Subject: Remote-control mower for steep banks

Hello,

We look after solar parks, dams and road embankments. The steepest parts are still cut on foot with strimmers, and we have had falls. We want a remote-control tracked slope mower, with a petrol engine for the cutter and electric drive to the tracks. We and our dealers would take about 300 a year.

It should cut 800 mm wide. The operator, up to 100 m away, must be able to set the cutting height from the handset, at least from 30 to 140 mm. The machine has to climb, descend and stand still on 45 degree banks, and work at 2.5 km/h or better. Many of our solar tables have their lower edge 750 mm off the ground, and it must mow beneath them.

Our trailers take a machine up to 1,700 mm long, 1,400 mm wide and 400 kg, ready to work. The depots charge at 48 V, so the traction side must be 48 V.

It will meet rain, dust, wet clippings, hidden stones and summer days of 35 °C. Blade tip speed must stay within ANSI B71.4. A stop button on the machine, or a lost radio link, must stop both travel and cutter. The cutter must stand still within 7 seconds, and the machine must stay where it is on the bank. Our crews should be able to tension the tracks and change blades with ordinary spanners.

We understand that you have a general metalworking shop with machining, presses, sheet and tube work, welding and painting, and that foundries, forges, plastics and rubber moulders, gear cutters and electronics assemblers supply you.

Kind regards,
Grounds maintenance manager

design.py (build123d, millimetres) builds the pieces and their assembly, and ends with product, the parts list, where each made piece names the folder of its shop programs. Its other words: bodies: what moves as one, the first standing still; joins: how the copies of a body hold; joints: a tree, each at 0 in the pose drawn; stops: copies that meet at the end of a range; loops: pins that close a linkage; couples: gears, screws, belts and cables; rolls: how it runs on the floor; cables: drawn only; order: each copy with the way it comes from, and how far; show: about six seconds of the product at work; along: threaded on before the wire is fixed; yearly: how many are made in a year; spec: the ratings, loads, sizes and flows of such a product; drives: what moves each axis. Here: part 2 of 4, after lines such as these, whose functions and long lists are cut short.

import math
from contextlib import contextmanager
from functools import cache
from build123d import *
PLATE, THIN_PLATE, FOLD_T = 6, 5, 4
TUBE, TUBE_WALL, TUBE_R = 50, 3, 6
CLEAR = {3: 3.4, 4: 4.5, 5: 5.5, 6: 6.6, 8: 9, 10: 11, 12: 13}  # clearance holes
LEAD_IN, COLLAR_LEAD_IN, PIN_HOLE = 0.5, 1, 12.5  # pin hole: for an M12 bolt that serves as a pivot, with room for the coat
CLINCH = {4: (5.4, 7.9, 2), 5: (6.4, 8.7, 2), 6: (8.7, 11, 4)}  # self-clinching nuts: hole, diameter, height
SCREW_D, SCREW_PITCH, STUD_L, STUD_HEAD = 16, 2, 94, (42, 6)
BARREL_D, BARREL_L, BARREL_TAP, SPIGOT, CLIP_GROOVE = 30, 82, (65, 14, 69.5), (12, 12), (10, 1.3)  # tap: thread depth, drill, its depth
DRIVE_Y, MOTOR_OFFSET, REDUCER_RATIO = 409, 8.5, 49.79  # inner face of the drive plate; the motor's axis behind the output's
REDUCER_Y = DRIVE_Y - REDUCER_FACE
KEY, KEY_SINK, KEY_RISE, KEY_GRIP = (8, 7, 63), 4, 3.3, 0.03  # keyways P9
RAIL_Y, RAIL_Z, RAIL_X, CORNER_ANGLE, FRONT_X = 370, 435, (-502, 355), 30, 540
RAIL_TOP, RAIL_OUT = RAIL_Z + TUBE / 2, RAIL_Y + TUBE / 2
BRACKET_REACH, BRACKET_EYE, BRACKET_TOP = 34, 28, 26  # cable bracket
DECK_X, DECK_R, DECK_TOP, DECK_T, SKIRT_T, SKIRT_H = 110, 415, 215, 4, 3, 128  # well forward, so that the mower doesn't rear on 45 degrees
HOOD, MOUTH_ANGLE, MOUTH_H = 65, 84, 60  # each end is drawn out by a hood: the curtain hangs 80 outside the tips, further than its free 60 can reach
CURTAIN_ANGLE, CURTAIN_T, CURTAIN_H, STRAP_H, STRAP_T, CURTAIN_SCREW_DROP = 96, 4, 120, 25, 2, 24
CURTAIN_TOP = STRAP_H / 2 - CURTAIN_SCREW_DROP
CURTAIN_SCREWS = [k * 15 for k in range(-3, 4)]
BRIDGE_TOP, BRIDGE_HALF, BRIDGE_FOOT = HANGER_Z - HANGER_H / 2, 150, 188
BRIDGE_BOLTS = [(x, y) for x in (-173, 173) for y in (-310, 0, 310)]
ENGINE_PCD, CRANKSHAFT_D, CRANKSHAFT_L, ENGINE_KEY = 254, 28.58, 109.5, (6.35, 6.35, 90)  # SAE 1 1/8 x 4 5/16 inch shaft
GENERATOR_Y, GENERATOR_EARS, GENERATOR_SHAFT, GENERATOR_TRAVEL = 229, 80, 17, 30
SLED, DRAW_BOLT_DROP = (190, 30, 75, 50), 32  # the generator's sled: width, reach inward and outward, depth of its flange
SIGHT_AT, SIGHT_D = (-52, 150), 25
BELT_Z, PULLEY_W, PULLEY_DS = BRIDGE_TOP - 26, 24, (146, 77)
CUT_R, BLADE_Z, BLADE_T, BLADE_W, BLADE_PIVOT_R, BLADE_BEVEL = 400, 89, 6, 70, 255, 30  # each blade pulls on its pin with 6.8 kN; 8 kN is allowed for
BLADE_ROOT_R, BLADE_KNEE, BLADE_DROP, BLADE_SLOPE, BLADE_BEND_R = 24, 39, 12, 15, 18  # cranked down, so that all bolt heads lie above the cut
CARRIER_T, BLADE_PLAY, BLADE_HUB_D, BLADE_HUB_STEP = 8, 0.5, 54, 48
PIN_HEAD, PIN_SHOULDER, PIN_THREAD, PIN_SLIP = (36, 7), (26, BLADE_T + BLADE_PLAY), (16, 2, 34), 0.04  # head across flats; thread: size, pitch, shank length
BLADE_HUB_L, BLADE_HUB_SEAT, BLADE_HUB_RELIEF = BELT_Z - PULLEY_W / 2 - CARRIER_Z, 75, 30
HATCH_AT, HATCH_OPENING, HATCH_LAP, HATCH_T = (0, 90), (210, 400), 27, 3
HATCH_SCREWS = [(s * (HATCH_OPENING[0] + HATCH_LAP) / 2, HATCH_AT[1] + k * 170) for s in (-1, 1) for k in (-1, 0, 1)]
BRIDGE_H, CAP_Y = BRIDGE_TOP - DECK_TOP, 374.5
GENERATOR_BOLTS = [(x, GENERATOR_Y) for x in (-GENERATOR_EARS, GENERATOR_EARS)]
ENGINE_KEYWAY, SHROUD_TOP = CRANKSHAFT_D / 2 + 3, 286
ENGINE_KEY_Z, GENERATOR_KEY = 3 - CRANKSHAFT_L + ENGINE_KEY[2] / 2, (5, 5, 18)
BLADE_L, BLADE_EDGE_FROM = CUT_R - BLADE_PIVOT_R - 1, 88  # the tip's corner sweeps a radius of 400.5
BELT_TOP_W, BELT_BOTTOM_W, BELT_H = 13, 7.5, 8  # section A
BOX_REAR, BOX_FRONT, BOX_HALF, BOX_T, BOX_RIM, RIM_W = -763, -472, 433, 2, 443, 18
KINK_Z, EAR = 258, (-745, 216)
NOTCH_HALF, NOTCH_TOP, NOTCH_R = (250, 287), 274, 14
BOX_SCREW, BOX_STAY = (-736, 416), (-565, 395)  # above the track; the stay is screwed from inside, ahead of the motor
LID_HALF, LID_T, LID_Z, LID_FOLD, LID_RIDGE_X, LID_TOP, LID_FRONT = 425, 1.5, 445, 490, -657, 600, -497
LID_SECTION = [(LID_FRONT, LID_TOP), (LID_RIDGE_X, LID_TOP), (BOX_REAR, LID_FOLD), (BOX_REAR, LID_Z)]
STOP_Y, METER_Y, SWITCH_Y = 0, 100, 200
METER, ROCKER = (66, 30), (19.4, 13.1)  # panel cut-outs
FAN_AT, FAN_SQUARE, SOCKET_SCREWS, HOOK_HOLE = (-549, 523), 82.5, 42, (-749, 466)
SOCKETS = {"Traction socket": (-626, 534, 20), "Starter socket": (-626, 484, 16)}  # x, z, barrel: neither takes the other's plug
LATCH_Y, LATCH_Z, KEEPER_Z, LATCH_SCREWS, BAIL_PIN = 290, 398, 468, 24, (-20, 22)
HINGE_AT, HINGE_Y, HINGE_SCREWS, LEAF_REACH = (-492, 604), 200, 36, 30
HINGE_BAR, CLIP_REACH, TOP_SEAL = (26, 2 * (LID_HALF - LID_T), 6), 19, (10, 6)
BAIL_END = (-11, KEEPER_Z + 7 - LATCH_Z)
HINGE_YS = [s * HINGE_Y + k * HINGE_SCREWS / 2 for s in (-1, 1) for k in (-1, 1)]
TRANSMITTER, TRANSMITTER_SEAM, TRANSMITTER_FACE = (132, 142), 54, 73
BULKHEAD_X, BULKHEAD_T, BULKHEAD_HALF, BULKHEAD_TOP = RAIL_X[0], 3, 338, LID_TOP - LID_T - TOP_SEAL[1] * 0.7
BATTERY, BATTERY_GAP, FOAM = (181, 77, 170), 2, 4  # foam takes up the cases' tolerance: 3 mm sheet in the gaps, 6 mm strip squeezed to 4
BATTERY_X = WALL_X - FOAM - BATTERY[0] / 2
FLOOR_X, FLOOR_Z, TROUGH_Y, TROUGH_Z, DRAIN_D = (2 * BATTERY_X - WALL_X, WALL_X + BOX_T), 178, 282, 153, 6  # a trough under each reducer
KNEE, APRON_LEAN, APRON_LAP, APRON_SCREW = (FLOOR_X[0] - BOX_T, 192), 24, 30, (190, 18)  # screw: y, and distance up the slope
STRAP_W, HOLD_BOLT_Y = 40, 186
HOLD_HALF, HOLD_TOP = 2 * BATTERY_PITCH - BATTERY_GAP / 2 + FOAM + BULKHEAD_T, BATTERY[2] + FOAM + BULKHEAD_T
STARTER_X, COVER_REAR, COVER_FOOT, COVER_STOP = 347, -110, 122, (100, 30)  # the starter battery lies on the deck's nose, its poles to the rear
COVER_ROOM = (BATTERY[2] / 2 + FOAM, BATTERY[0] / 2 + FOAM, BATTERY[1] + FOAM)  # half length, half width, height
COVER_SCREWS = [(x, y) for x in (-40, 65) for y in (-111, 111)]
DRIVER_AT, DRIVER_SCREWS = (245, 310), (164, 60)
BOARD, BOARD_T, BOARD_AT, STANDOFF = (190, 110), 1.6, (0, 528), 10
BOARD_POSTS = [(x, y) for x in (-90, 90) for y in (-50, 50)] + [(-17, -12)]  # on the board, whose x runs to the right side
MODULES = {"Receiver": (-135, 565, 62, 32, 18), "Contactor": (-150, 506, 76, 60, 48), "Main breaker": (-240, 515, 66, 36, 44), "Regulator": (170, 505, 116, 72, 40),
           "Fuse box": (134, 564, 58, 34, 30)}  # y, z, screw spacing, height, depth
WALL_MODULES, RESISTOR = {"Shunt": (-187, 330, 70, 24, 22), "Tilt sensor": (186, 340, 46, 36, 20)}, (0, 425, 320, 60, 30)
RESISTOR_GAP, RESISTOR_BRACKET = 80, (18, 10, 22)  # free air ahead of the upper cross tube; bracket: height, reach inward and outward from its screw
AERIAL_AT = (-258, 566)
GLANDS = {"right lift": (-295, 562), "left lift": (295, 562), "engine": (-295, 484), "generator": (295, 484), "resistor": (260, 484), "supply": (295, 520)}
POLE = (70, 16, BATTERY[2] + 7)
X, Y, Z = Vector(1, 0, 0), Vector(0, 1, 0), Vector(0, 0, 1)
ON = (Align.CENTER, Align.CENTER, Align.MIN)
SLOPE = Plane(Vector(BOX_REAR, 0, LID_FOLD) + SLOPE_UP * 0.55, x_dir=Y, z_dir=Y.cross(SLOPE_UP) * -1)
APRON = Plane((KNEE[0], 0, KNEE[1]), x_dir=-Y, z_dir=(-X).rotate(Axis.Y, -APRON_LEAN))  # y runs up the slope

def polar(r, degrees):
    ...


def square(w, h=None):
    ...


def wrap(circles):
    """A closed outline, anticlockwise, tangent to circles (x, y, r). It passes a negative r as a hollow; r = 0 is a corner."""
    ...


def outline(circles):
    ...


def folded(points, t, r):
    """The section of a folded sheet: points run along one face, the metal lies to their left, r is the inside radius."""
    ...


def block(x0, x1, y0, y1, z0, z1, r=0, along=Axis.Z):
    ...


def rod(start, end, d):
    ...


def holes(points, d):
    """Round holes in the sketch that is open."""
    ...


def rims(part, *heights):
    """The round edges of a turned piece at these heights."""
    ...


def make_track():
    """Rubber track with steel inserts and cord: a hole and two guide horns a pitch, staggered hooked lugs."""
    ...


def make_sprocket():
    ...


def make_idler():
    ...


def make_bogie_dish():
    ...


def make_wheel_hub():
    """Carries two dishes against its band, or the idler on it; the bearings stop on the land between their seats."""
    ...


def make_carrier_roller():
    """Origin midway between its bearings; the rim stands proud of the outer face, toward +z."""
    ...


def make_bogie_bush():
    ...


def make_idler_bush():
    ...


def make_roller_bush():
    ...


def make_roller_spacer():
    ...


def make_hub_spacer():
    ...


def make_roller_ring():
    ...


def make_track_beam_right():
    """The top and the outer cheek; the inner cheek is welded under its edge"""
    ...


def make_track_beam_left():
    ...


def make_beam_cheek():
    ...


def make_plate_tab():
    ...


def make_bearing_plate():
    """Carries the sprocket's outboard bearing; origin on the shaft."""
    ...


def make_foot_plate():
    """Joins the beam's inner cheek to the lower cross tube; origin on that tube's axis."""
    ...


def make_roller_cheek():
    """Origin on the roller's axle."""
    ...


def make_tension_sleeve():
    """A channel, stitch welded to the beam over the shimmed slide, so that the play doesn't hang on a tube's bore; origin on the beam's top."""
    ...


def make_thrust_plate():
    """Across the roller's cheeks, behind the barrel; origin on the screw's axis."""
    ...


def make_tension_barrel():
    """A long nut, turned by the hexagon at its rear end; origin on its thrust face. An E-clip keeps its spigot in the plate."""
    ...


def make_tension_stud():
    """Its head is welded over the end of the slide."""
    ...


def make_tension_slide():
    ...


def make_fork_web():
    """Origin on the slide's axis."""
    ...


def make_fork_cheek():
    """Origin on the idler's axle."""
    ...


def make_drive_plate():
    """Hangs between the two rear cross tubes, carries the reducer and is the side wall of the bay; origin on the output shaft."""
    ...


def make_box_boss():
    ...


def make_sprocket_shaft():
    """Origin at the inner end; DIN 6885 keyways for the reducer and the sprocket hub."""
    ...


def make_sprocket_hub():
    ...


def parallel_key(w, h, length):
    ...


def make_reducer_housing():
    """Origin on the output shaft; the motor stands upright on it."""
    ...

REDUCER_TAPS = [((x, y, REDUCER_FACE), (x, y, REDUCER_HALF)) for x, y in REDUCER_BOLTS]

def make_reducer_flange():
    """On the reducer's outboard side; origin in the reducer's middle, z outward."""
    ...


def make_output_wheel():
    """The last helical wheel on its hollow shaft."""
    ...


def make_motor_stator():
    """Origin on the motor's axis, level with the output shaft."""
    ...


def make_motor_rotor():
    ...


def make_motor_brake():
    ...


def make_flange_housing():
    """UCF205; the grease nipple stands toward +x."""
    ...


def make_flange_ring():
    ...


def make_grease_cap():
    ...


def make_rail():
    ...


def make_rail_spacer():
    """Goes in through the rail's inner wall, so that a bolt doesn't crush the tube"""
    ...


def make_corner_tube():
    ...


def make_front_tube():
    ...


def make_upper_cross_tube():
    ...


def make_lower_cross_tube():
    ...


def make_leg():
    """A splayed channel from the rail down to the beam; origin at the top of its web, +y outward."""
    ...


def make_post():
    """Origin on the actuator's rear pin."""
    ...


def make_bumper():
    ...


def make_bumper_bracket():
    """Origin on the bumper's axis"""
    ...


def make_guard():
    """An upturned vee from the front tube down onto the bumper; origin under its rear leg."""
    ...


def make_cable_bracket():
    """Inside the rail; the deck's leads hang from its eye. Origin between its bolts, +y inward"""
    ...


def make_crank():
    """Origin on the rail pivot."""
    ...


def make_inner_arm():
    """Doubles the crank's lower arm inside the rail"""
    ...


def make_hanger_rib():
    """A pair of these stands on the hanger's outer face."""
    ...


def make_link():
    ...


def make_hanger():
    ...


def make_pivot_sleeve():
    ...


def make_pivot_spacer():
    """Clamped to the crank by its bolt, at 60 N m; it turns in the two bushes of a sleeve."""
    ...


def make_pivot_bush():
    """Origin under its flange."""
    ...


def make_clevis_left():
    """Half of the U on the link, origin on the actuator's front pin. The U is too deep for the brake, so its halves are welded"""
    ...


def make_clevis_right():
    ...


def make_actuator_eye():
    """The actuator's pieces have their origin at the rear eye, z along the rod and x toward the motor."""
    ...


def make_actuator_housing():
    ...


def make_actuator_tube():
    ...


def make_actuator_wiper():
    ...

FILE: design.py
# ---------------------------------------------------------------- deck
def make_deck_top():
    with BuildPart() as top:
        with BuildSketch():
            SlotCenterToCenter(2 * HOOD, 2 * DECK_R)
            with Locations(HATCH_AT):
                RectangleRounded(*HATCH_OPENING, 15, mode=Mode.SUBTRACT)
            holes(HATCH_SCREWS + [(STARTER_X + x, y) for x, y in COVER_SCREWS], CLINCH[6][0])
            holes(BRIDGE_BOLTS, CLEAR[10])
        extrude(amount=-DECK_T)
    return top.part


def make_belt_hatch():
    """Under the deck: with the cutter drawn off, it opens the way to change the belt, and to pulleys and engine bolts."""
    with BuildPart() as hatch:
        with BuildSketch():
            with Locations(HATCH_AT):
                RectangleRounded(HATCH_OPENING[0] + 2 * HATCH_LAP, HATCH_OPENING[1] + 2 * HATCH_LAP, 25)
            Circle(BLADE_HUB_D / 2 + 4, mode=Mode.SUBTRACT)
            holes(HATCH_SCREWS, CLEAR[6])
        extrude(amount=-HATCH_T)
    return hatch.part


def rolled_band(r, t, top, height, angle, screws):
    """A rolled strip about z, centred on +x, with radial M6 holes at these angles."""
    with BuildPart() as band:
        with BuildSketch(Plane.XZ.rotated((0, 0, -angle / 2))):
            with Locations((r, top - height)):
                Rectangle(t, height, align=Align.MIN)
        revolve(axis=Axis.Z, revolution_arc=angle)
        add([rod((*polar(r - 2, a), -CURTAIN_SCREW_DROP), (*polar(r + t + 2, a), -CURTAIN_SCREW_DROP), CLEAR[6]) for a in screws], mode=Mode.SUBTRACT)
    return band.part


def make_skirt_half():
    """Half of the deck's wall, straight at both ends, with a mouth for the grass under its middle; origin at the centre of its curve."""
    with BuildPart() as skirt:
        add(rolled_band(DECK_R - SKIRT_T, SKIRT_T, -DECK_T, SKIRT_H, 180, CURTAIN_SCREWS))
        add([block(-HOOD, 0, y, y + SKIRT_T, -DECK_T - SKIRT_H, -DECK_T) for y in (-DECK_R, DECK_R - SKIRT_T)])
        add(rolled_band(DECK_R - 10, 20, MOUTH_H - DECK_T - SKIRT_H, MOUTH_H + 1, MOUTH_ANGLE, []), mode=Mode.SUBTRACT)
    return skirt.part


def make_curtain():
    return rolled_band(DECK_R, CURTAIN_T, CURTAIN_TOP, CURTAIN_H, CURTAIN_ANGLE, CURTAIN_SCREWS)


def make_curtain_strap():
    return rolled_band(DECK_R + CURTAIN_T, STRAP_T, CURTAIN_TOP, STRAP_H, CURTAIN_ANGLE, CURTAIN_SCREWS)


ENGINE_BOLTS = [polar(ENGINE_PCD / 2, 45 + 90 * k) for k in range(4)]


def make_bridge():
    """A top hat across the deck: engine and generator stand on it, the belt runs inside. Origin under the crankshaft."""
    with BuildPart() as bridge:
        with BuildSketch(Plane.XZ):
            half = [(BRIDGE_FOOT, FOLD_T - BRIDGE_H), (BRIDGE_HALF, FOLD_T - BRIDGE_H), (BRIDGE_HALF, 0)]
            add(folded(half + [(-x, z) for x, z in half[::-1]], FOLD_T, FOLD_T))
        extrude(amount=RAIL_OUT, both=True)
        with BuildSketch():
            Circle(35)
            with Locations(*ENGINE_BOLTS, *BRIDGE_BOLTS):
                Circle(CLEAR[10] / 2)
            with Locations((0, GENERATOR_Y)):
                SlotCenterToCenter(GENERATOR_TRAVEL, 30, rotation=90)
            with Locations(*GENERATOR_BOLTS):
                SlotCenterToCenter(GENERATOR_TRAVEL, CLEAR[8], rotation=90)
            with Locations(SIGHT_AT):
                Circle(SIGHT_D / 2)
        extrude(amount=-BRIDGE_H, mode=Mode.SUBTRACT)
    return bridge.part


def make_bridge_cap():
    with BuildPart() as cap:
        with BuildSketch(Plane.XZ) as face:
            with Locations((0, -FOLD_T)):
                Rectangle(2 * (BRIDGE_HALF - FOLD_T), BRIDGE_H - FOLD_T - 1, align=(Align.CENTER, Align.MAX))
            chamfer(face.vertices().group_by(Axis.Y)[-1], 5)
            holes([(0, -FOLD_T - DRAW_BOLT_DROP)], CLEAR[8])  # for the draw bolt; on the right it is a vent
        extrude(amount=PLATE / 2, both=True)
    return cap.part


def make_generator_sled():
    """Under the bridge, with captive nuts for the generator's bolts; a draw bolt pulls it outward to tension the belt. Origin on the generator's axis."""
    width, inward, outward, depth = SLED
    with BuildPart() as sled:
        with BuildSketch(Plane.YZ):
            add(folded([(outward, -depth), (outward, 0), (-inward, 0)], FOLD_T, FOLD_T))
        extrude(amount=width / 2, both=True)
        with BuildSketch():
            Circle(15)
            with Locations((-GENERATOR_EARS, 0), (GENERATOR_EARS, 0)):
                Circle(CLEAR[8] / 2)
        extrude(amount=-FOLD_T, mode=Mode.SUBTRACT)
        add(rod((0, 0, -DRAW_BOLT_DROP), (0, outward, -DRAW_BOLT_DROP), CLEAR[8]), mode=Mode.SUBTRACT)
    return sled.part


def make_sight_plug():
    """Pulled out to see the belt and feel its tension."""
    with BuildPart() as plug:
        add([rod((0, 0, 0), (0, 0, 3), SIGHT_D + 6), rod((0, 0, -FOLD_T), (0, 0, 0), SIGHT_D)])
        fillet(rims(plug, 3), 2)
        add(Solid.make_cone(SIGHT_D / 2 + 1, SIGHT_D / 2 - 1, 3, Plane((0, 0, -FOLD_T), z_dir=-Z)))
        add(rod((0, 0, 0), (0, 0, -10), SIGHT_D - 6), mode=Mode.SUBTRACT)
    return plug.part


def make_blade_hub():
    """Origin at its lower end; the bore and keyway take the 1 1/8 inch crankshaft."""
    with BuildPart() as hub:
        Cylinder(BLADE_HUB_STEP / 2, BLADE_HUB_L, align=ON)
        with Locations((0, 0, CARRIER_T)):
            Cylinder(BLADE_HUB_D / 2, BLADE_HUB_L - CARRIER_T, align=ON)
        Cylinder(CRANKSHAFT_D / 2, BLADE_HUB_L, align=ON, mode=Mode.SUBTRACT)
        Cylinder(BLADE_HUB_RELIEF / 2, BLADE_HUB_L - BLADE_HUB_SEAT, align=ON, mode=Mode.SUBTRACT)
        chamfer(rims(hub, 0, BLADE_HUB_L), LEAD_IN)
        add(block(0, ENGINE_KEYWAY, -ENGINE_KEY[0] / 2, ENGINE_KEY[0] / 2, 0, BLADE_HUB_L), mode=Mode.SUBTRACT)
    return hub.part


def make_blade_carrier():
    with BuildPart() as carrier:
        with BuildSketch():
            add(outline([(-BLADE_PIVOT_R, 0, 32), (0, 0, 60), (BLADE_PIVOT_R, 0, 32), (0, 0, 60)]))
            Circle(BLADE_HUB_STEP / 2 + 0.15, mode=Mode.SUBTRACT)
            holes([(-BLADE_PIVOT_R, 0), (BLADE_PIVOT_R, 0)], PIN_THREAD[0])
        extrude(amount=CARRIER_T)
    return carrier.part


def make_swing_blade():
    """Origin on its pivot, level with the cutting edge; it swings back when it meets a stone. The leading edge is bevelled from above."""
    foot, neck, half = BLADE_KNEE + BLADE_DROP / math.tan(math.radians(BLADE_SLOPE)), BLADE_ROOT_R, BLADE_W / 2
    with BuildPart() as blade:
        with BuildSketch(Plane.XZ):
            add(folded([(-neck - 1, BLADE_DROP), (BLADE_KNEE, BLADE_DROP), (foot, 0), (BLADE_L, 0)], BLADE_T, BLADE_BEND_R))
        extrude(amount=half, both=True)
        with BuildSketch():
            paddle = [(BLADE_EDGE_FROM, neck, 0), (BLADE_EDGE_FROM + 5, half, 0), (BLADE_L, half, 0)]
            add(outline([(0, 0, neck)] + [(x, -y, 0) for x, y, _ in paddle] + paddle[::-1]))
            Circle(PIN_SHOULDER[0] / 2 + 0.15, mode=Mode.SUBTRACT)
        extrude(amount=BLADE_DROP + BLADE_T, mode=Mode.INTERSECT)
        with BuildSketch(Plane.YZ.offset(BLADE_EDGE_FROM)):
            run = BLADE_T / math.tan(math.radians(BLADE_BEVEL))
            Polygon((-half, 0), (run - half, BLADE_T), (-half, BLADE_T), align=None)
        extrude(amount=BLADE_L, mode=Mode.SUBTRACT)
    return blade.part


def make_blade_pin():
    """A shoulder bolt, origin on top of its head: the blade swings on the shoulder, and the plain shank fills the carrier's reamed hole."""
    d, _, shank = PIN_THREAD
    with BuildPart() as pin:
        with BuildSketch():
            RegularPolygon(PIN_HEAD[0] / 2, 6, major_radius=False)
        extrude(amount=-PIN_HEAD[1])
        Cylinder(PIN_SHOULDER[0] / 2, PIN_SHOULDER[1], align=ON)
        Cylinder((d - PIN_SLIP) / 2, PIN_SHOULDER[1] + shank, align=ON)
        chamfer(rims(pin, PIN_SHOULDER[1] + shank), 1.5)
    return pin.part


def make_engine_block():
    """608 cc vertical-shaft engine; origin on its mounting face, the cylinder toward +x."""
    with BuildPart() as engine:
        Cylinder(110, 70, align=ON)
        with Locations(*ENGINE_BOLTS):
            Cylinder(16, 45, align=ON)
        add([block(-125, 125, -122, 122, 45, 190, 45), block(100, 262, -48, 48, 80, 175), block(262, 292, -52, 52, 82, 172, 14, Axis.X)])
        add([block(x, x + 4, -68, 68, 62, 186, 12, Axis.X) for x in range(135, 256, 12)])
        add([rod((-92, 112, 80), (-92, 112, 190), 66), rod((-40, -110, 95), (-40, -165, 95), 62), rod((-95, -118, 110), (-95, -118, 190), 24)])  # starter, oil filter, filler
        add([rod((215, -40, 125), (215, -100, 125), 34), rod((-30, -110, 160), (-30, -185, 160), 40), block(-60, 10, -208, -170, 140, 255, 6)])  # exhaust, carburettor, throttle servo
        add([rod((x, -185, 170), (x, -185, 250), 7) for x in (48, 86)] + [rod((5, -185, z), (89, -185, z), 6) for z in (175, 215, 247)])  # wire guard
        add([rod((0, 0, 0), (0, 0, 180), 35.1)] + [rod((x, y, 0), (x, y, 26), 10) for x, y in ENGINE_BOLTS], mode=Mode.SUBTRACT)
    return engine.part


def make_engine_shroud():
    with BuildPart() as shroud:
        with BuildSketch(Plane.XY.offset(190)):
            add(outline([(0, 0, 162), (185, -20, 45), (185, 20, 45)]))
        extrude(amount=SHROUD_TOP - 190)
        fillet(shroud.edges().group_by(Axis.Z)[-1], 14)
        with BuildSketch(Plane.XZ):
            Polygon((95, SHROUD_TOP), (235, 205), (235, SHROUD_TOP), align=None)
        extrude(amount=170, both=True, mode=Mode.SUBTRACT)
        add(Solid.make_cone(112, 100, 17, Plane((-20, 0, SHROUD_TOP))))
        for r in (35, 55, 75):  # cooling air screen
            with BuildSketch(Plane((-20, 0, SHROUD_TOP + 17))):
                Circle(r + 12)
                Circle(r, mode=Mode.SUBTRACT)
                with PolarLocations(0, 3):
                    Rectangle(200, 6, mode=Mode.SUBTRACT)
            extrude(amount=-10, mode=Mode.SUBTRACT)
    return shroud.part


def make_silencer():
    with BuildPart() as silencer:
        add(block(126, 270, -190, -100, 65, 170, 22, Axis.X))
        add([block(x, x + 5, -196, -100, 59, 176, 26, Axis.X) for x in range(150, 262, 26)])
        add(rod((240, -185, 110), (240, -230, 110), 28))
    return silencer.part


def make_fuel_tank():
    """Low on the left of the cylinder, away from the silencer."""
    with BuildPart() as tank:
        add(block(130, 285, 100, 290, 25, 175))
        fillet(tank.edges(), 24)
        add([rod((235, 230, 170), (235, 230, 198), 56), block(170, 190, 68, 110, 90, 150)])  # cap, bracket
    return tank.part


def make_crankshaft():
    with BuildPart() as shaft:
        add([rod((0, 0, -CRANKSHAFT_L), (0, 0, 0), CRANKSHAFT_D), rod((0, 0, BELT_Z + PULLEY_W / 2 - BRIDGE_TOP), (0, 0, 179.9), 35)])
        add(rod((0, 0, -CRANKSHAFT_L), (0, 0, 36 - CRANKSHAFT_L), 11.11), mode=Mode.SUBTRACT)
        with Locations((CRANKSHAFT_D / 2 - 3.6, 0, ENGINE_KEY_Z)):
            add(parallel_key(ENGINE_KEY[0] - KEY_GRIP, *ENGINE_KEY[1:]), mode=Mode.SUBTRACT)
    return shaft.part


def make_generator():
    with BuildPart() as case:
        with BuildSketch():
            SlotCenterToCenter(2 * GENERATOR_EARS, 30)
            holes([(-GENERATOR_EARS, 0), (GENERATOR_EARS, 0)], CLEAR[8])
        extrude(amount=12)
        Cylinder(62, 130, align=ON)
        with PolarLocations(62, 18):
            add(block(-6, 4, -3, 3, 25, 110), mode=Mode.SUBTRACT)
        add(block(-45, -10, -18, 18, 130, 146, 4))
        add([rod((0, 0, 0), (0, 0, 110), 24.1), rod((0, 0, 29.9), (0, 0, 90.1), 61)], mode=Mode.SUBTRACT)
    return case.part


def make_generator_rotor():
    low, shoulder = BELT_Z - PULLEY_W / 2 - BRIDGE_TOP, BELT_Z + PULLEY_W / 2 - BRIDGE_TOP
    with BuildPart() as rotor:
        add([rod((0, 0, shoulder), (0, 0, 109.9), 24), rod((0, 0, 30), (0, 0, 90), 60), rod((0, 0, low + 1), (0, 0, 0), GENERATOR_SHAFT), rod((0, 0, low - 20), (0, 0, 0), 12)])
        with Locations((GENERATOR_SHAFT / 2 - 3, 0, BELT_Z - BRIDGE_TOP)):
            add(parallel_key(*GENERATOR_KEY))
    return rotor.part


def pulley(d, bore, key, keyway):
    with BuildPart() as wheel:
        Cylinder(d / 2, PULLEY_W)
        with BuildSketch(Plane.XZ):
            Polygon((d / 2, -BELT_TOP_W / 2), (d / 2, BELT_TOP_W / 2), (d / 2 - BELT_H, BELT_BOTTOM_W / 2), (d / 2 - BELT_H, -BELT_BOTTOM_W / 2), align=None)
        revolve(axis=Axis.Z, mode=Mode.SUBTRACT)
        Cylinder(bore / 2, PULLEY_W, mode=Mode.SUBTRACT)
        add(block(0, keyway, -key / 2, key / 2, -PULLEY_W, PULLEY_W), mode=Mode.SUBTRACT)
    return wheel.part


def make_belt():
    r = PULLEY_DS[0] / 2
    path = wrap([(0, 0, r), (0, GENERATOR_Y, PULLEY_DS[1] / 2)])
    start = path[0].position_at(0)
    with BuildPart() as belt:
        with BuildSketch(Plane((0, 0, 0), x_dir=start, z_dir=start.cross(Z))):
            Polygon((r, -BELT_TOP_W / 2), (r, BELT_TOP_W / 2), (r - BELT_H, BELT_BOTTOM_W / 2), (r - BELT_H, -BELT_BOTTOM_W / 2), align=None)
        sweep(path=Wire(path))
    return belt.part


# ---------------------------------------------------------------- box and lid; origin on the rear face, at the rim
def from_rim(points):
    return [(x - BOX_REAR, z - BOX_RIM) for x, z in points]


BOX_ORIGIN = Vector(BOX_REAR, 0, BOX_RIM)
REAR_SECTION = from_rim([(BOX_REAR + RIM_W, BOX_RIM), (BOX_REAR, BOX_RIM), (BOX_REAR, KINK_Z), EAR])
APRON_HOLES = [(s * APRON_SCREW[0], APRON_SCREW[1]) for s in (-1, 1)]


def latch_holes(z):
    return [(s * LATCH_Y + k * LATCH_SCREWS / 2, z - BOX_RIM) for s in (-1, 1) for k in (-1, 1)]


def make_rear_panel():
    kink, ear = Vector(*REAR_SECTION[2]), Vector(*REAR_SECTION[3])
    down = (ear - kink).normalized()
    with BuildPart() as panel:
        with BuildSketch(Plane.XZ):
            add(folded(REAR_SECTION, BOX_T, BOX_T))
        extrude(amount=BOX_HALF, both=True)
        with BuildSketch(Plane((kink.X, 0, kink.Y), x_dir=Y, z_dir=Y.cross(Vector(down.X, 0, down.Y)))):
            deep = (ear - kink).length
            Polygon((-NOTCH_HALF[0], 1), (NOTCH_HALF[0], 1), (NOTCH_HALF[1], deep), (NOTCH_HALF[1], deep + 1), (-NOTCH_HALF[1], deep + 1), (-NOTCH_HALF[1], deep), align=None)
        extrude(amount=5, both=True, mode=Mode.SUBTRACT)
        with BuildSketch(Plane.YZ):
            with Locations((0, kink.Y - 4)):
                notch = Rectangle(2 * NOTCH_HALF[0], NOTCH_TOP - KINK_Z + 4, align=(Align.CENTER, Align.MIN))
            fillet(notch.vertices().group_by(Axis.Y)[-1], NOTCH_R)
            with Locations(*latch_holes(LATCH_Z)):
                Circle(CLINCH[4][0] / 2)
        extrude(amount=5, both=True, mode=Mode.SUBTRACT)
    return panel.part


def make_apron():
    """Leans in behind the rear panel's notch, and laps over the floor's end; origin at the knee, y up the slope."""
    run, rise = polar(1, APRON_LEAN)
    top = math.floor((KNEE[0] - BOX_REAR - BOX_T - LID_T * run) / rise)
    with BuildPart() as apron:
        with BuildSketch():
            with Locations((0, top)):
                Rectangle(2 * (BOX_HALF - BOX_T), top - 3, align=(Align.CENTER, Align.MAX))
            holes(APRON_HOLES, CLEAR[6])
        extrude(amount=LID_T)
    return apron.part


def make_box_side_left():
    """Its outer face is y = 0; the rim is folded inward. It is cut away over the sprocket shaft."""
    rear, rim_from, rim_to = BOX_REAR + BOX_T, BOX_REAR + RIM_W + 1, BOX_FRONT - 14
    corners = [(rear, KINK_Z + 0.4), (EAR[0] + BOX_T + 0.2, EAR[1]), (-722, 171), (-660, 171), (-640, 258), (BOX_FRONT, 258), (BOX_FRONT, BOX_RIM - 5), (rim_to, BOX_RIM - 5),
               (rim_to, BOX_RIM + 1), (rim_from, BOX_RIM + 1), (rim_from, BOX_RIM - 7), (rear, BOX_RIM - 7)]
    with BuildPart() as side:
        with BuildSketch(Plane.YZ):
            add(folded([(0, -300), (0, 0), (-RIM_W + 2, 0)], BOX_T, BOX_T))
        extrude(amount=BOX_FRONT - BOX_REAR)
        with BuildSketch(Plane.XZ) as face:
            Polygon(*from_rim(corners), align=None)
            fillet(face.vertices().group_by(Axis.X)[-1].sort_by(Axis.Y)[-1], 12)
            holes(from_rim([BOX_SCREW]), CLEAR[6])
        extrude(amount=RIM_W, both=True, mode=Mode.INTERSECT)
    return side.part


def make_box_side_right():
    with BuildPart() as side:
        add(make_box_side_left().mirror(Plane.XZ))
    return side.part


def make_lid_seal():
    with BuildPart() as seal:
        add(block(0, LID_FRONT - BOX_REAR, -LID_HALF - 4, LID_HALF + 4, 0, 3))
        add(block(12, 400, -LID_HALF + 6, LID_HALF - 6, 0, 3), mode=Mode.SUBTRACT)
    return seal.part


def make_top_seal():
    """Under the lid's front edge; the bulkhead squeezes it by 30% and keeps rain off the board"""
    with BuildPart() as seal:
        add(block(-TOP_SEAL[0], 0, LID_T - LID_HALF, LID_HALF - LID_T, -TOP_SEAL[1], 0))
    return seal.part


def make_lid_top():
    with BuildPart() as lid:
        with BuildSketch(Plane.XZ):
            add(folded(from_rim(LID_SECTION), LID_T, LID_T))
        extrude(amount=LID_HALF, both=True)
        with BuildSketch(Plane(SLOPE.origin - BOX_ORIGIN, SLOPE.x_dir, SLOPE.z_dir)):
            with Locations((STOP_Y, 0)):
                Circle(22.5 / 2)  # IEC 60947 22 mm push button
            with Locations((METER_Y, 0)):
                Rectangle(METER[0] + 0.4, METER[1] + 0.4)
            with Locations((SWITCH_Y, 0)):
                Rectangle(*ROCKER, rotation=90)
        extrude(amount=3, both=True, mode=Mode.SUBTRACT)
        with BuildSketch(Plane.YZ):
            with Locations(*latch_holes(KEEPER_Z)):
                Circle(CLEAR[4] / 2)
        extrude(amount=3, mode=Mode.SUBTRACT)
        with BuildSketch(Plane.XY.offset(LID_TOP - BOX_RIM)):
            with Locations(*[(HINGE_AT[0] - LEAF_REACH - BOX_REAR, y) for y in HINGE_YS]):
                Circle(CLEAR[5] / 2)
        extrude(amount=-3, mode=Mode.SUBTRACT)
    return lid.part


def make_hinge_bar():
    """Carries the hinges' torque out to the lid's sides; origin between the hinges, under the sheet"""
    with BuildPart() as bar:
        with BuildSketch():
            Rectangle(*HINGE_BAR[:2])
            holes([(0, y) for y in HINGE_YS], CLEAR[5])
        extrude(amount=-HINGE_BAR[2])
    return bar.part


FAN_HOLES = [(FAN_AT[0] + x, FAN_AT[1] + z) for x, z in square(FAN_SQUARE)]
SOCKET_HOLES = [(x + k * SOCKET_SCREWS / 2, z) for x, z, _ in SOCKETS.values() for k in (-1, 1)]

def lid_side(sockets):
    with BuildPart() as side:
        with BuildSketch(Plane.XZ):
            Polygon(*from_rim(LID_SECTION + [(LID_FRONT, LID_Z)]), align=None)
            add(folded(from_rim(LID_SECTION), LID_T, LID_T), mode=Mode.SUBTRACT)
            with Locations(*from_rim(LID_SECTION[1:3])):
                Circle(3, mode=Mode.SUBTRACT)  # clears the folds
            holes(from_rim([FAN_AT]), 86)
            holes(from_rim(FAN_HOLES), CLEAR[4])
            holes(from_rim([HOOK_HOLE]), CLEAR[6])
            if sockets:
                for x, z, barrel in SOCKETS.values():
                    holes(from_rim([(x, z)]), barrel + 1)
                holes(from_rim(SOCKET_HOLES), CLEAR[4])
        extrude(amount=LID_T / 2, both=True)
    return side.part


def make_lid_side_right():
    return lid_side(sockets=True)


def make_lid_side_left():
    return lid_side(sockets=False)  # cooling air leaves here


def latch_body():
    """Adjustable toggle latch with its lever; origin between its screws, x into the panel."""
    with BuildPart() as latch:
        add(block(-2, 0, -18, 18, -12, 40, 5, Axis.X))
        add([block(-16, -2, y - 1, y + 1, 14, 40, 4, Axis.Y) for y in (-5.5, 5.5)])
        with BuildSketch(Plane.XZ) as lever:
            Polygon((-24, -36), (-20, -36), (-17, 10), (-9, 28), (-9, 39), (-18, 39), (-26, 24), align=None)
            fillet(lever.vertices(), 1.5)
        extrude(amount=7, both=True)
        add(rod((BAIL_PIN[0], -8, BAIL_PIN[1]), (BAIL_PIN[0], 8, BAIL_PIN[1]), 4.1), mode=Mode.SUBTRACT)
    return latch.part


def make_latch_bail():
    pin, end = Vector(BAIL_PIN[0], 0, BAIL_PIN[1]), Vector(BAIL_END[0], 0, BAIL_END[1])
    with BuildPart() as bail:
        add([rod(p - Y * 12, p + Y * 12, 4) for p in (pin, end)] + [rod(pin + Y * y, end + Y * y, 3.8) for y in (-9.5, 9.5)])
        add(rod(pin + (end - pin) * 0.5 - Y * 13, pin + (end - pin) * 0.5 + Y * 13, 8))
    return bail.part


def latch_keeper():
    seat = BAIL_END[1] - 2 + LATCH_Z - KEEPER_Z
    with BuildPart() as keeper:
        add(block(-2, 0, -18, 18, -10, 12, 5, Axis.X))
        with BuildSketch(Plane.XZ):
            Polygon((-2, seat), (-13, seat), (-14.5, seat + 0.35), (-18, seat - 1.5), (-18, seat - 3), (-2, -9), align=None)
        extrude(amount=6, both=True)
    return keeper.part


def with_screw_holes(part, points, d):
    with BuildPart() as piece:
        add(part)
        add([rod((1, y, z), (-3, y, z), d) for y, z in points], mode=Mode.SUBTRACT)
    return piece.part


def make_latch_body():
    return with_screw_holes(latch_body(), [(-LATCH_SCREWS / 2, 0), (LATCH_SCREWS / 2, 0)], CLEAR[4])


def make_latch_keeper():
    return with_screw_holes(latch_keeper(), [(-LATCH_SCREWS / 2, 0), (LATCH_SCREWS / 2, 0)], CLEAR[4])


def make_hinge_leaf():
    """Friction hinge, the half on the bulkhead; origin on its pin."""
    face = BULKHEAD_X + BULKHEAD_T - HINGE_AT[0]
    with BuildPart() as leaf:
        add(block(face, face + 2.5, -28, 28, -LEAF_REACH - 10, -9))
        add([block(face + 2.5, 2, y - 7, y + 7, -12, -4) for y in (-21, 21)] + [rod((0, y - 7, 0), (0, y + 7, 0), 11) for y in (-21, 21)] + [rod((0, -28, 0), (0, 28, 0), 5)])
        add([block(LID_TOP + 2.5 - HINGE_AT[1], 3, y - 7, y + 7, 3, 14) for y in (-21, 21)])  # stops the lid upright
        add([rod((face, y, -LEAF_REACH), (face + 3, y, -LEAF_REACH), CLEAR[5]) for y in (-HINGE_SCREWS / 2, HINGE_SCREWS / 2)], mode=Mode.SUBTRACT)
    return leaf.part


def make_hinge_flap():
    face = LID_TOP - HINGE_AT[1]
    with BuildPart() as flap:
        add([block(-LEAF_REACH - 10, -7, -28, 28, face, face + 2.5), block(-8, 0, -13.9, 13.9, face, face + 2.5), rod((0, -13.9, 0), (0, 13.9, 0), 11)])
        add([rod((0, -28, 0), (0, 28, 0), 5)] + [rod((-LEAF_REACH, y, face), (-LEAF_REACH, y, face + 3), CLEAR[5]) for y in (-HINGE_SCREWS / 2, HINGE_SCREWS / 2)], mode=Mode.SUBTRACT)
    return flap.part


def make_vent_guard():
    with BuildPart() as guard:
        with BuildSketch():
            RectangleRounded(94, 94, 5)
            holes(square(FAN_SQUARE), CLEAR[4])
        extrude(amount=4)
        add(block(-37.5, 37.5, -37.5, 37.5, 1.5, 4), mode=Mode.SUBTRACT)
        with BuildSketch():
            with GridLocations(6.2, 6.2, 12, 12):
                Rectangle(4.8, 4.8)
        extrude(amount=2, mode=Mode.SUBTRACT)
    return guard.part


def make_fan():
    with BuildPart() as fan:
        with BuildSketch():
            RectangleRounded(92, 92, 5)
            Circle(43, mode=Mode.SUBTRACT)
            Circle(17)
            with PolarLocations(30, 7):
                Rectangle(30, 3, rotation=20)
            holes(square(FAN_SQUARE), CLEAR[4])
        extrude(amount=25)
    return fan.part


def socket(barrel):
    with BuildPart() as inlet:
        with BuildSketch():
            add(outline([(-SOCKET_SCREWS / 2, 0, 5), (0, 0, 14), (SOCKET_SCREWS / 2, 0, 5), (0, 0, 14)]))
            holes([(-SOCKET_SCREWS / 2, 0), (SOCKET_SCREWS / 2, 0)], CLEAR[4])
        extrude(amount=3)
        add([block(-14, 14, -13, 12, 3, 13, 4), rod((-10, 13, 8), (10, 13, 8), 8), rod((0, 0, 0), (0, 0, -13), barrel)])  # sprung cap, its hinge, the contacts
    return inlet.part


def make_harness_clip():
    """Holds the lid's leads close to the hinge line."""
    loop = (CLIP_REACH, -6, 7), (CLIP_REACH, 6, 7)
    with BuildPart() as clip:
        add([block(-7, CLIP_REACH, -6, 6, 0, 1.5), rod(*loop, 14)])
        add([rod(*loop, 11), rod((0, 0, 0), (0, 0, 2), CLEAR[5])], mode=Mode.SUBTRACT)
    return clip.part


def make_stop_button():
    with BuildPart() as button:
        add(rod((0, 0, 18), (0, 0, 31), 40))
        fillet(rims(button, 31), 6)
        add([rod((0, 0, 1), (0, 0, 10), 29), rod((0, 0, -14), (0, 0, 18), 22)])
    return button.part


def make_stop_contacts():
    with BuildPart() as contacts:
        add([rod((0, 0, -LID_T), (0, 0, -16), 30), block(-15, 15, -19, 19, -48, -16, 3)])
        add(rod((0, 0, 0), (0, 0, -15), 22), mode=Mode.SUBTRACT)
    return contacts.part


def snap_in(w, h, depth, bezel):
    """A panel unit with a bezel, and a barb at each end behind the lid's sheet."""
    with BuildPart() as unit:
        add([block(-w / 2, w / 2, -h / 2, h / 2, -depth, 0), block(-bezel[0] / 2, bezel[0] / 2, -bezel[1] / 2, bezel[1] / 2, 0, 2, 1)])
        with BuildSketch(Plane.XZ):
            Polygon((-w / 2 - 0.6, -LID_T), (-w / 2, -7), (w / 2, -7), (w / 2 + 0.6, -LID_T), align=None)
        extrude(amount=3, both=True)
    return unit.part


def make_battery_meter():
    with BuildPart() as meter:
        add(snap_in(*METER, 22, (METER[0] + 6, METER[1] + 6)))
        add(block(-28, 28, -11, 11, 1.4, 2), mode=Mode.SUBTRACT)
    return meter.part


def make_rocker_switch():
    with BuildPart() as switch:
        add([snap_in(19, 12.7, 11, (21, 15)), block(-3.9, 3.9, -2.4, 2.4, -17, -11)])
        with BuildSketch(Plane.XZ):
            Polygon((-8.3, 2), (8.3, 2), (8.3, 5), (-8.3, 3), align=None)
        extrude(amount=5, both=True)
    return switch.part


def make_transmitter_base():
    with BuildPart() as base:
        with BuildSketch():
            RectangleRounded(TRANSMITTER[0] - 8, TRANSMITTER[1] - 8, 14)
        with BuildSketch(Plane.XY.offset(TRANSMITTER_SEAM)):
            RectangleRounded(TRANSMITTER[0] - 2, TRANSMITTER[1] - 2, 17)
        loft()
        fillet(base.edges().group_by(Axis.Z)[0], 10)
        add([block(-45, 45, y - 14, y + 14, -20, 30, 12, Axis.Y) for y in (-TRANSMITTER[1] / 2, TRANSMITTER[1] / 2)], mode=Mode.SUBTRACT)  # finger grips
    return base.part


def make_transmitter_top():
    with BuildPart() as handle:
        with BuildSketch(Plane.XZ):
            add(outline([(-59, -6, 0), (54, -6, 0), (54, 16, 0), (56, 36, 11), (-47, 30, 18)]))
            add(outline([(-38, 11, 11), (40, 3, 3), (46, 30, 3), (-42, 24, 10)]), mode=Mode.SUBTRACT)
            holes([(x, 26) for x in range(-27, 40, 16)], 19)  # finger grooves
        extrude(amount=6, both=True)
        chamfer([edge for face in handle.faces().filter_by(Plane.XZ) for edge in face.outer_wire().edges()], 3)
    with BuildPart() as top:
        with BuildSketch(Plane.XY.offset(TRANSMITTER_SEAM)):
            RectangleRounded(*TRANSMITTER, 18)
        extrude(amount=TRANSMITTER_FACE - TRANSMITTER_SEAM)
        fillet(top.edges().group_by(Axis.Z)[-1], 2)
        add([Pos(0, side * 60, TRANSMITTER_FACE) * Rot(X=-side * 22) * handle.part for side in (-1, 1)])  # guard handles, leaning outward
    return top.part


def make_transmitter_sticks():
    face = TRANSMITTER_FACE
    with BuildPart() as panel:
        add(block(-50, 50, -50, 50, face, face + 2, 8))
        for y in (-27, 27):
            add([Solid.make_cone(19, 8, 10, Plane((5, y, face + 2))), rod((5, y, face), (5, y, face + 18), 6), rod((5, y, face + 14), (5, y, face + 21), 11)])
        add([rod((-36, y, face), (-36, y, face + 12), 7) for y in (-36, -12, 12, 36)])
    return panel.part


# ---------------------------------------------------------------- battery bay
BOARD_HOLES = [(BOARD_AT[0] - x, BOARD_AT[1] + y) for x, y in BOARD_POSTS]
MODULE_HOLES = {name: [(y - span / 2, z), (y + span / 2, z)] for name, (y, z, span, *_) in MODULES.items()}
LEAF_HOLES = [(y, HINGE_AT[1] - LEAF_REACH) for y in HINGE_YS]
DRIVER_HOLES = [(s * DRIVER_AT[0] + y, DRIVER_AT[1] + z) for s in (-1, 1) for z, y in square(*DRIVER_SCREWS)]
WALL_HOLES = DRIVER_HOLES + [(y, z + k * span / 2) for y, z, span, *_ in WALL_MODULES.values() for k in (-1, 1)]
RESISTOR_HOLES = [(RESISTOR[0] + k * RESISTOR[2] / 2, RESISTOR[1]) for k in (-1, 1)]


def make_bulkhead():
    """Closes the lid's front above the upper cross tube; origin on the ground under its rear face."""
    half = [(BULKHEAD_HALF, RAIL_Z), (BULKHEAD_HALF, RAIL_TOP + 0.5), (LID_HALF - 4, RAIL_TOP + 0.5), (LID_HALF - 4, BULKHEAD_TOP)]
    with BuildPart() as wall:
        with BuildSketch(Plane.YZ) as face:
            Polygon(*half, *[(-y, z) for y, z in half[::-1]], align=None)
            fillet(face.vertices(), 4)
            holes(GLANDS.values(), 16.5)
            holes(BOARD_HOLES, 3)  # tapped M3
            holes(sum(MODULE_HOLES.values(), []), CLEAR[4])
            holes(LEAF_HOLES, CLINCH[5][0])
            holes([AERIAL_AT], CLEAR[6])
        extrude(amount=BULKHEAD_T)
    return wall.part


def make_front_wall():
    """Closes the bay toward the cutter, from one cross tube to the other; origin on the ground under its rear face."""
    with BuildPart() as wall:
        with BuildSketch(Plane.YZ):
            with Locations((0, FLOOR_Z)):
                Rectangle(2 * DRIVE_Y, RAIL_Z - TUBE / 2 - FLOOR_Z, align=(Align.CENTER, Align.MIN))
            holes(WALL_HOLES, CLEAR[4])
        extrude(amount=BOX_T)
    return wall.part


def make_resistor_bracket():
    """A pair holds the hot brake resistor off the battery bay, and gives as it expands; origin on the tapped seat, +y outward"""
    height, inward, outward = RESISTOR_BRACKET
    with BuildPart() as bracket:
        with BuildSketch():
            add(folded([(0, -inward), (0, outward), (-RESISTOR_GAP, outward)], FOLD_T, FOLD_T))
        extrude(amount=height / 2, both=True)
        add(rod((0, 0, 0), (-FOLD_T, 0, 0), 4), mode=Mode.SUBTRACT)  # tapped M4
    return bracket.part


def make_battery_tray():
    """The bay's floor from one drive plate to the other, stepped down under the reducers; origin on it, in the middle of the batteries."""
    low = TROUGH_Z - FLOOR_Z - BOX_T
    half = [(TROUGH_Y, -BOX_T), (TROUGH_Y, low), (DRIVE_Y, low)]
    with BuildPart() as tray:
        with BuildSketch(Plane.YZ.offset(FLOOR_X[0] - BATTERY_X)):
            add(folded([(-y, z) for y, z in half[::-1]] + half, BOX_T, BOX_T))
        extrude(amount=FLOOR_X[1] - FLOOR_X[0])
        with BuildSketch():
            with Locations((0, -HOLD_BOLT_Y), (0, HOLD_BOLT_Y)):
                Circle(CLEAR[8] / 2)
            with Locations((0, -REDUCER_Y), (0, REDUCER_Y)):
                Circle(DRAIN_D / 2)
        extrude(amount=low, mode=Mode.SUBTRACT)
    return tray.part


def make_tray_end():
    """Closes the floor's rear end; its lip leans back under the apron. Origin on the ground under the knee."""
    foot, shift = TROUGH_Z - BOX_T, Vector(KNEE[0], 0, 0)
    lip = Vector(0, KNEE[1]) + Vector(*polar(APRON_LAP, 90 + APRON_LEAN))
    with BuildPart() as end:
        with BuildSketch(Plane.XZ):
            add(folded([lip, (0, KNEE[1]), (0, foot)], BOX_T, BOX_T))
        extrude(amount=DRIVE_Y, both=True)
        add(block(0, BOX_T, -TROUGH_Y, TROUGH_Y, foot, FLOOR_Z - BOX_T), mode=Mode.SUBTRACT)
        with BuildSketch(Plane(APRON.origin - shift, APRON.x_dir, APRON.z_dir)):
            with Locations(*APRON_HOLES):
                Circle(CLINCH[6][0] / 2)
        extrude(amount=-BOX_T, mode=Mode.SUBTRACT)
    return end.part


def top_hat(half, top, foot, t):
    """The section of a hat with its feet on y = 0, from the outside sizes."""
    side = [(foot, t), (half, t), (half, top)]
    return folded(side + [(-y, z) for y, z in side[::-1]], t, t)


def make_battery_cover():
    """Holds the starter battery down on the deck; origin under the battery's middle."""
    reach, half, height = COVER_ROOM
    with BuildPart() as cover:
        with BuildSketch(Plane.YZ.offset(COVER_REAR)):
            add(top_hat(half + BOX_T, height + BOX_T, COVER_FOOT, BOX_T))
        extrude(amount=reach + BOX_T - COVER_REAR)
        with BuildSketch():
            with Locations(*COVER_SCREWS):
                Circle(CLEAR[6] / 2)
        extrude(amount=BOX_T, mode=Mode.SUBTRACT)
    return cover.part


def make_cover_front():
    with BuildPart() as plate:
        with BuildSketch(Plane.YZ) as face:
            Rectangle(2 * COVER_ROOM[1], COVER_ROOM[2] - 1, align=(Align.CENTER, Align.MAX))
            chamfer(face.vertices().group_by(Axis.Y)[-1], BOX_T)
        extrude(amount=BOX_T)
    return plate.part


def make_battery_stop():
    """Hangs in the cover behind the battery, clear of its poles."""
    with BuildPart() as strip:
        with BuildSketch(Plane.YZ) as face:
            Rectangle(*COVER_STOP, align=(Align.CENTER, Align.MAX))
            fillet(face.vertices().group_by(Axis.Y)[0], 5)
        extrude(amount=-BOX_T)
    return strip.part


def make_battery_strap():
    with BuildPart() as strap:
        with BuildSketch(Plane.YZ):
            add(top_hat(HOLD_HALF, HOLD_TOP, HOLD_BOLT_Y + 13, BULKHEAD_T))
        extrude(amount=STRAP_W / 2, both=True)
        with BuildSketch():
            with Locations((0, -HOLD_BOLT_Y), (0, HOLD_BOLT_Y)):
                Circle(CLEAR[8] / 2)
        extrude(amount=BULKHEAD_T, mode=Mode.SUBTRACT)
    return strap.part


def foam_strip(sizes):
    with BuildPart() as strip:
        Box(*sizes, align=ON)
    return strip.part


def make_battery():
    length, width, height = BATTERY
    with BuildPart() as battery:
        add(block(-length / 2, length / 2, -width / 2, width / 2, 0, height))
        chamfer(battery.edges(), 2)
        add([rod((POLE[0], y, height), (POLE[0], y, POLE[2]), 12) for y in (-POLE[1], POLE[1])])
    return battery.part


def module(span, height, depth, fins=0, rows=0):
    """A bought electric unit on a 3 mm foot, with screw holes span apart (in two rows, if rows is their distance)."""
    with BuildPart() as unit:
        with BuildSketch():
            RectangleRounded(span + 12, height, 3)
            holes(square(span, rows) if rows else [(-span / 2, 0), (span / 2, 0)], CLEAR[4])
        extrude(amount=3)
        add(block(7 - span / 2, span / 2 - 7, -height / 2, height / 2, 3, depth, 2))
        if fins:
            add([block(-span / 2, span / 2, y - 2, y + 2, depth - 9, depth) for y in ((k - (fins - 1) / 2) * 8 for k in range(fins))], mode=Mode.SUBTRACT)
    return unit.part


def make_interface_board():
    with BuildPart() as board:
        with BuildSketch():
            RectangleRounded(*BOARD, 2)
            holes(BOARD_POSTS, 3.2)
        extrude(amount=BOARD_T)
    return board.part


# ---------------------------------------------------------------- standard parts
HEX = {4: (7, 3.2, 5), 5: (8, 4.7, 6.2), 6: (10, 5.2, 7), 8: (13, 6.8, 9.2), 10: (16, 8.4, 11.4), 12: (18, 10.8, 14.4), 16: (24, 14.8, 19.6)}  # across flats, nut, with insert
BOLT_HEAD, BUTTON_HEAD = {6: 4, 8: 5.3, 10: 6.4, 12: 7.5}, {3: (5.7, 1.65, 2), 4: (7.6, 2.2, 2.5), 5: (9.5, 2.75, 3), 6: (10.5, 3.3, 4)}
WASHERS = {"Washer M8": (8.4, 16, 1.6), "Washer M10": (10.5, 20, 2), "Washer M12": (13, 24, 2.5), "Washer M16": (17, 30, 3), "Lock washer M8": (8.7, 16.6, 2.5),
           "Lock washer M4": (4.4, 9, 1.8), "Lock washer M10": (10.7, 21, 2.5), "Wide washer": (13, 30, 3), "End washer": (10.5, 38, 4), "Blade washer": (11.6, 46, 6)}


def hexagon(flats, height):
    with BuildPart() as head:
        with BuildSketch():
            RegularPolygon(flats / 2, 6, major_radius=False)
        extrude(amount=height)
        with BuildSketch(Plane.XZ):
            r, c = flats / 2, flats * 0.07
            Polygon((0, 0), (r - 0.02, 0), (r * 1.17, c), (r * 1.17, height - c), (r - 0.02, height), (0, height), align=None)
        revolve(axis=Axis.Z, mode=Mode.INTERSECT)
    return head.part


def hex_bolt(d, length, flats=None, head=None):
    with BuildPart() as bolt:
        add([hexagon(flats or HEX[d][0], head or BOLT_HEAD[d]), rod((0, 0, 0), (0, 0, -length), d)])
        chamfer(rims(bolt, -length), 0.6)
    return bolt.part


def button_screw(d, length):
    across, height, key = BUTTON_HEAD[d]
    with BuildPart() as screw:
        with BuildSketch(Plane.XZ):
            with BuildLine():
                Polyline((across * 0.2, height), (0, height), (0, -length), (d / 2, -length), (d / 2, 0), (across / 2, 0), (across / 2, height * 0.15))
                RadiusArc((across * 0.2, height), (across / 2, height * 0.15), across * 0.6)
            make_face()
        revolve(axis=Axis.Z)
        with BuildSketch(Plane.XY.offset(height)):
            RegularPolygon(key / 2, 6, major_radius=False)
        extrude(amount=-height * 0.6, mode=Mode.SUBTRACT)
    return screw.part


def nut(d, flats, height, insert=0):
    with BuildPart() as piece:
        add(hexagon(flats, height))
        if insert:
            add(Solid.make_cone(flats * 0.47, flats * 0.4, insert - height, Plane((0, 0, height))))
        Cylinder(d / 2, 60, mode=Mode.SUBTRACT)
    return piece.part


def ring(bore, outside, width):
    with BuildPart() as piece:
        Cylinder(outside / 2, width, align=ON)
        Cylinder(bore / 2, width, align=ON, mode=Mode.SUBTRACT)
    return piece.part


def make_e_clip():
    with BuildPart() as clip:
        add(ring(CLIP_GROOVE[0], 20, 1.2))
        add(block(0, 12, -4.6, 4.6, 0, 1.2), mode=Mode.SUBTRACT)
    return clip.part


def clinch_nut(d):
    hole, across, height = CLINCH[d]
    with BuildPart() as piece:
        add([rod((0, 0, 0), (0, 0, height), across), rod((0, 0, 0), (0, 0, -0.9), hole)])
        Cylinder(d / 2, 4 * height, mode=Mode.SUBTRACT)
    return piece.part


def make_set_screw():
    with BuildPart() as screw:
        add(rod((0, 0, 0), (0, 0, -12), 8))
        chamfer(rims(screw, -12), 0.6)
        with BuildSketch():
            RegularPolygon(2, 6, major_radius=False)
        extrude(amount=-3.9, mode=Mode.SUBTRACT)
    return screw.part


def make_gland():
    with BuildPart() as gland:
        add([rod((0, 0, -8), (0, 0, 0), 16), hexagon(19, 3.5), rod((0, 0, 3.5), (0, 0, 5.5), 15.2), rod((0, 0, 5.5), (0, 0, 19), 21.2), Solid.make_cone(10.6, 7.6, 6, Plane((0, 0, 19)))])
        Cylinder(5, 60, mode=Mode.SUBTRACT)
    return gland.part


def make_aerial():
    """On the bulkhead's front, outside the steel box"""
    with BuildPart() as aerial:
        add([rod((0, 0, -11), (0, 0, 0), 6.35), hexagon(11, 3), Solid.make_cone(5, 3.5, 47, Plane((0, 0, 3)))])
        fillet(rims(aerial, 50), 2.5)
    return aerial.part


def make_grommet():
    with BuildPart() as grommet:
        Cylinder(BRACKET_EYE / 2 + 3, BULKHEAD_T + 6)
        fillet(grommet.edges().filter_by(GeomType.CIRCLE), 2)
        with Locations((0, 0, -BULKHEAD_T / 2)):
            add(ring(BRACKET_EYE, 2 * BRACKET_EYE, BULKHEAD_T), mode=Mode.SUBTRACT)
        Cylinder(BRACKET_EYE / 2 - 4, 20, mode=Mode.SUBTRACT)
    return grommet.part


def make_standoff():
    with BuildPart() as post:
        add([hexagon(5.5, STANDOFF), rod((0, 0, 0), (0, 0, -5), 3)])
        add(rod((0, 0, STANDOFF), (0, 0, STANDOFF - 7), 3), mode=Mode.SUBTRACT)
    return post.part


# ---------------------------------------------------------------- list of pieces
PAINT, ZINC, BLACK, ALU = "#3c3f42 paint", "zinc steel", "black plastic", "aluminium"
S235, S355, DC01, FREE = "mild steel S235", "structural steel S355", "steel DC01", "free-cutting steel 11SMnPb30"
SHAPES, PIECES = {}, {}


def thread(male, d, pitch, start, end):
    return {"male": male, "d": d, "pitch": pitch, "from": list(start), "to": list(end)}


def made(name, shape, material=S235, finish=PAINT, **more):
    SHAPES[name], PIECES[name] = shape, {"folder": name.lower().replace(" ", "_"), "material": material, "finish": finish, **more}


def bought(name, shape, sold_as, finish=None, grams=None, **more):
    SHAPES[name] = shape
    PIECES[name] = {"bought": sold_as, **({"finish": finish} if finish else {}), **({"grams": grams} if grams else {}), **more}


made("Track beam right", make_track_beam_right)
made("Track beam left", make_track_beam_left)
made("Beam cheek", make_beam_cheek)
made("Plate tab", make_plate_tab)
made("Bearing plate", make_bearing_plate)
made("Foot plate", make_foot_plate)
made("Roller cheek", make_roller_cheek)
made("Tension sleeve", make_tension_sleeve)
made("Thrust plate", make_thrust_plate)
made("Tension barrel", make_tension_barrel, FREE, ZINC, threads=[thread(False, SCREW_D, SCREW_PITCH, (0, 0, BARREL_L), (0, 0, BARREL_L - BARREL_TAP[0]))])
made("Tension stud", make_tension_stud, threads=[thread(True, SCREW_D, SCREW_PITCH, (0, 0, STUD_HEAD[1] + STUD_L), (0, 0, STUD_HEAD[1] + 5))])
made("Tension slide", make_tension_slide)
made("Fork web", make_fork_web)
made("Fork cheek", make_fork_cheek)
made("Sprocket", make_sprocket, S355, "black paint")
made("Idler", make_idler, S355, "black paint")
made("Bogie dish", make_bogie_dish, DC01, ZINC)
made("Bogie hub", make_wheel_hub, S235, ZINC)
made("Idler hub", make_wheel_hub, S235, "black paint")
made("Bogie bush", make_bogie_bush, FREE, ZINC)
made("Idler bush", make_idler_bush, FREE, ZINC)
made("Carrier roller", make_carrier_roller, "PA6", BLACK)
made("Roller bush", make_roller_bush, FREE, ZINC)
made("Roller spacer", make_roller_spacer, FREE, ZINC)
made("Hub spacer", make_hub_spacer, FREE, ZINC)
made("Roller ring", make_roller_ring, FREE, ZINC)
made("Drive plate", make_drive_plate)
made("Box boss", make_box_boss)
made("Sprocket shaft", make_sprocket_shaft, "alloy steel 42CrMo4", ZINC)
made("Sprocket hub", make_sprocket_hub, S235, "black paint")
made("Rail", make_rail)
made("Rail spacer", make_rail_spacer, FREE, ZINC)
made("Corner tube", make_corner_tube)
made("Front tube", make_front_tube)
made("Upper cross tube", make_upper_cross_tube)
made("Lower cross tube", make_lower_cross_tube)
made("Leg", make_leg)
made("Post", make_post)
made("Bumper", make_bumper)
made("Bumper bracket", make_bumper_bracket)
made("Guard", make_guard)
made("Cable bracket", make_cable_bracket)
made("Crank", make_crank, S355)
made("Inner arm", make_inner_arm, S355)
made("Hanger rib", make_hanger_rib)
made("Link", make_link)
made("Hanger", make_hanger)
made("Pivot sleeve", make_pivot_sleeve)
made("Pivot spacer", make_pivot_spacer, "steel C45", ZINC)
made("Clevis left", make_clevis_left)
made("Clevis right", make_clevis_right)
made("Deck top", make_deck_top)
made("Belt hatch", make_belt_hatch)
made("Skirt half", make_skirt_half)
made("Curtain", make_curtain, "rubber NR", "black rubber")
made("Curtain strap", make_curtain_strap)
made("Bridge", make_bridge)
made("Bridge cap", make_bridge_cap)
made("Generator sled", make_generator_sled)
made("Blade hub", make_blade_hub)
made("Blade carrier", make_blade_carrier, S355)
made("Swing blade", make_swing_blade, "wear steel 450 HB", "black paint")
made("Blade pin", make_blade_pin, "alloy steel 42CrMo4", "blackened steel",
     threads=[thread(True, *PIN_THREAD[:2], (0, 0, PIN_SHOULDER[1] + PIN_THREAD[2]), (0, 0, PIN_SHOULDER[1] + CARRIER_T))])
made("Rear panel", make_rear_panel, DC01)
made("Apron", make_apron, DC01)
made("Box side left", make_box_side_left, DC01)
made("Box side right", make_box_side_right, DC01)
made("Lid top", make_lid_top, DC01)
made("Lid side left", make_lid_side_left, DC01)
made("Lid side right", make_lid_side_right, DC01)
made("Hinge bar", make_hinge_bar)
made("Bulkhead", make_bulkhead)
made("Front wall", make_front_wall, DC01)
made("Resistor bracket", make_resistor_bracket)
made("Battery tray", make_battery_tray, DC01)
made("Tray end", make_tray_end, DC01)
made("Battery cover", make_battery_cover, DC01)
made("Cover front", make_cover_front, DC01)
made("Battery stop", make_battery_stop, DC01)
made("Battery strap", make_battery_strap)
made("Interface board", make_interface_board, "FR4", "green")

GEARMOTOR = "48 V 1.5 kW 3200 rpm brushless motor with Hall sensors and 12 V 4 N m spring brake on KAZ37 helical-bevel reducer 49.79:1, 200 N m continuous"
ACTUATOR = "linear actuator 12 V 50 W 2500 N, 90 stroke, self-locking, with limit switches and Hall feedback"
ENGINE = "petrol engine 608 cc 42 N m vertical shaft, governed to 2200 rpm, with 12 V starter, fused 25 A tap, charging coil, throttle servo, fuel pump, silencer and tank"
GENERATOR, FLANGE_UNIT = "permanent-magnet generator 48 V 2 kW three-phase", "flange bearing unit UCF205"
LATCH, HINGE, STOP = "adjustable toggle latch with keeper", "one-way friction torque hinge 4 N m, free toward open", "emergency stop 22 mm, twist release, 10 A, with legend disc"
RADIO = "eight-channel radio transmitter 2.4 GHz with guard handles and spring-return start toggle"
bought("Track", make_track, "rubber track 150x72x43", "#38393b rubber", 16000, material="rubber NR")
bought("Reducer housing", make_reducer_housing, GEARMOTOR, "#2f3236 paint", 8800)
bought("Reducer flange", make_reducer_flange, GEARMOTOR, "#2f3236 paint", 900, threads=[thread(False, 8, 1.25, a, b) for a, b in REDUCER_TAPS])
bought("Output wheel", make_output_wheel, GEARMOTOR, "steel", 2300)
bought("Motor stator", make_motor_stator, GEARMOTOR, "black paint", 4300)
bought("Motor rotor", make_motor_rotor, GEARMOTOR, "steel", 1900)
bought("Motor brake", make_motor_brake, GEARMOTOR, "black paint", 1200)
bought("Flange housing", make_flange_housing, FLANGE_UNIT, "#24272a paint", 660)
bought("Flange ring", make_flange_ring, FLANGE_UNIT, "steel", 130)
bought("Grease cap", make_grease_cap, FLANGE_UNIT, "green plastic", 1)
bought("Shaft key", lambda: parallel_key(*KEY), "parallel key DIN 6885 A 8x7x63", "steel", 27)
bought("Engine key", lambda: parallel_key(*ENGINE_KEY), "parallel key 6.35x6.35x90", "steel", 28)
bought("Pivot bush", make_pivot_bush, "flanged plain bush ISO 3547 18x20x17, steel-backed bronze and PTFE", "bronze", 9)
bought("Actuator eye", make_actuator_eye, ACTUATOR, ALU, 190)
bought("Actuator housing", make_actuator_housing, ACTUATOR, "#45484c paint", 1700)
bought("Actuator tube", make_actuator_tube, ACTUATOR, ALU, 377)
bought("Actuator wiper", make_actuator_wiper, ACTUATOR, BLACK, 3)
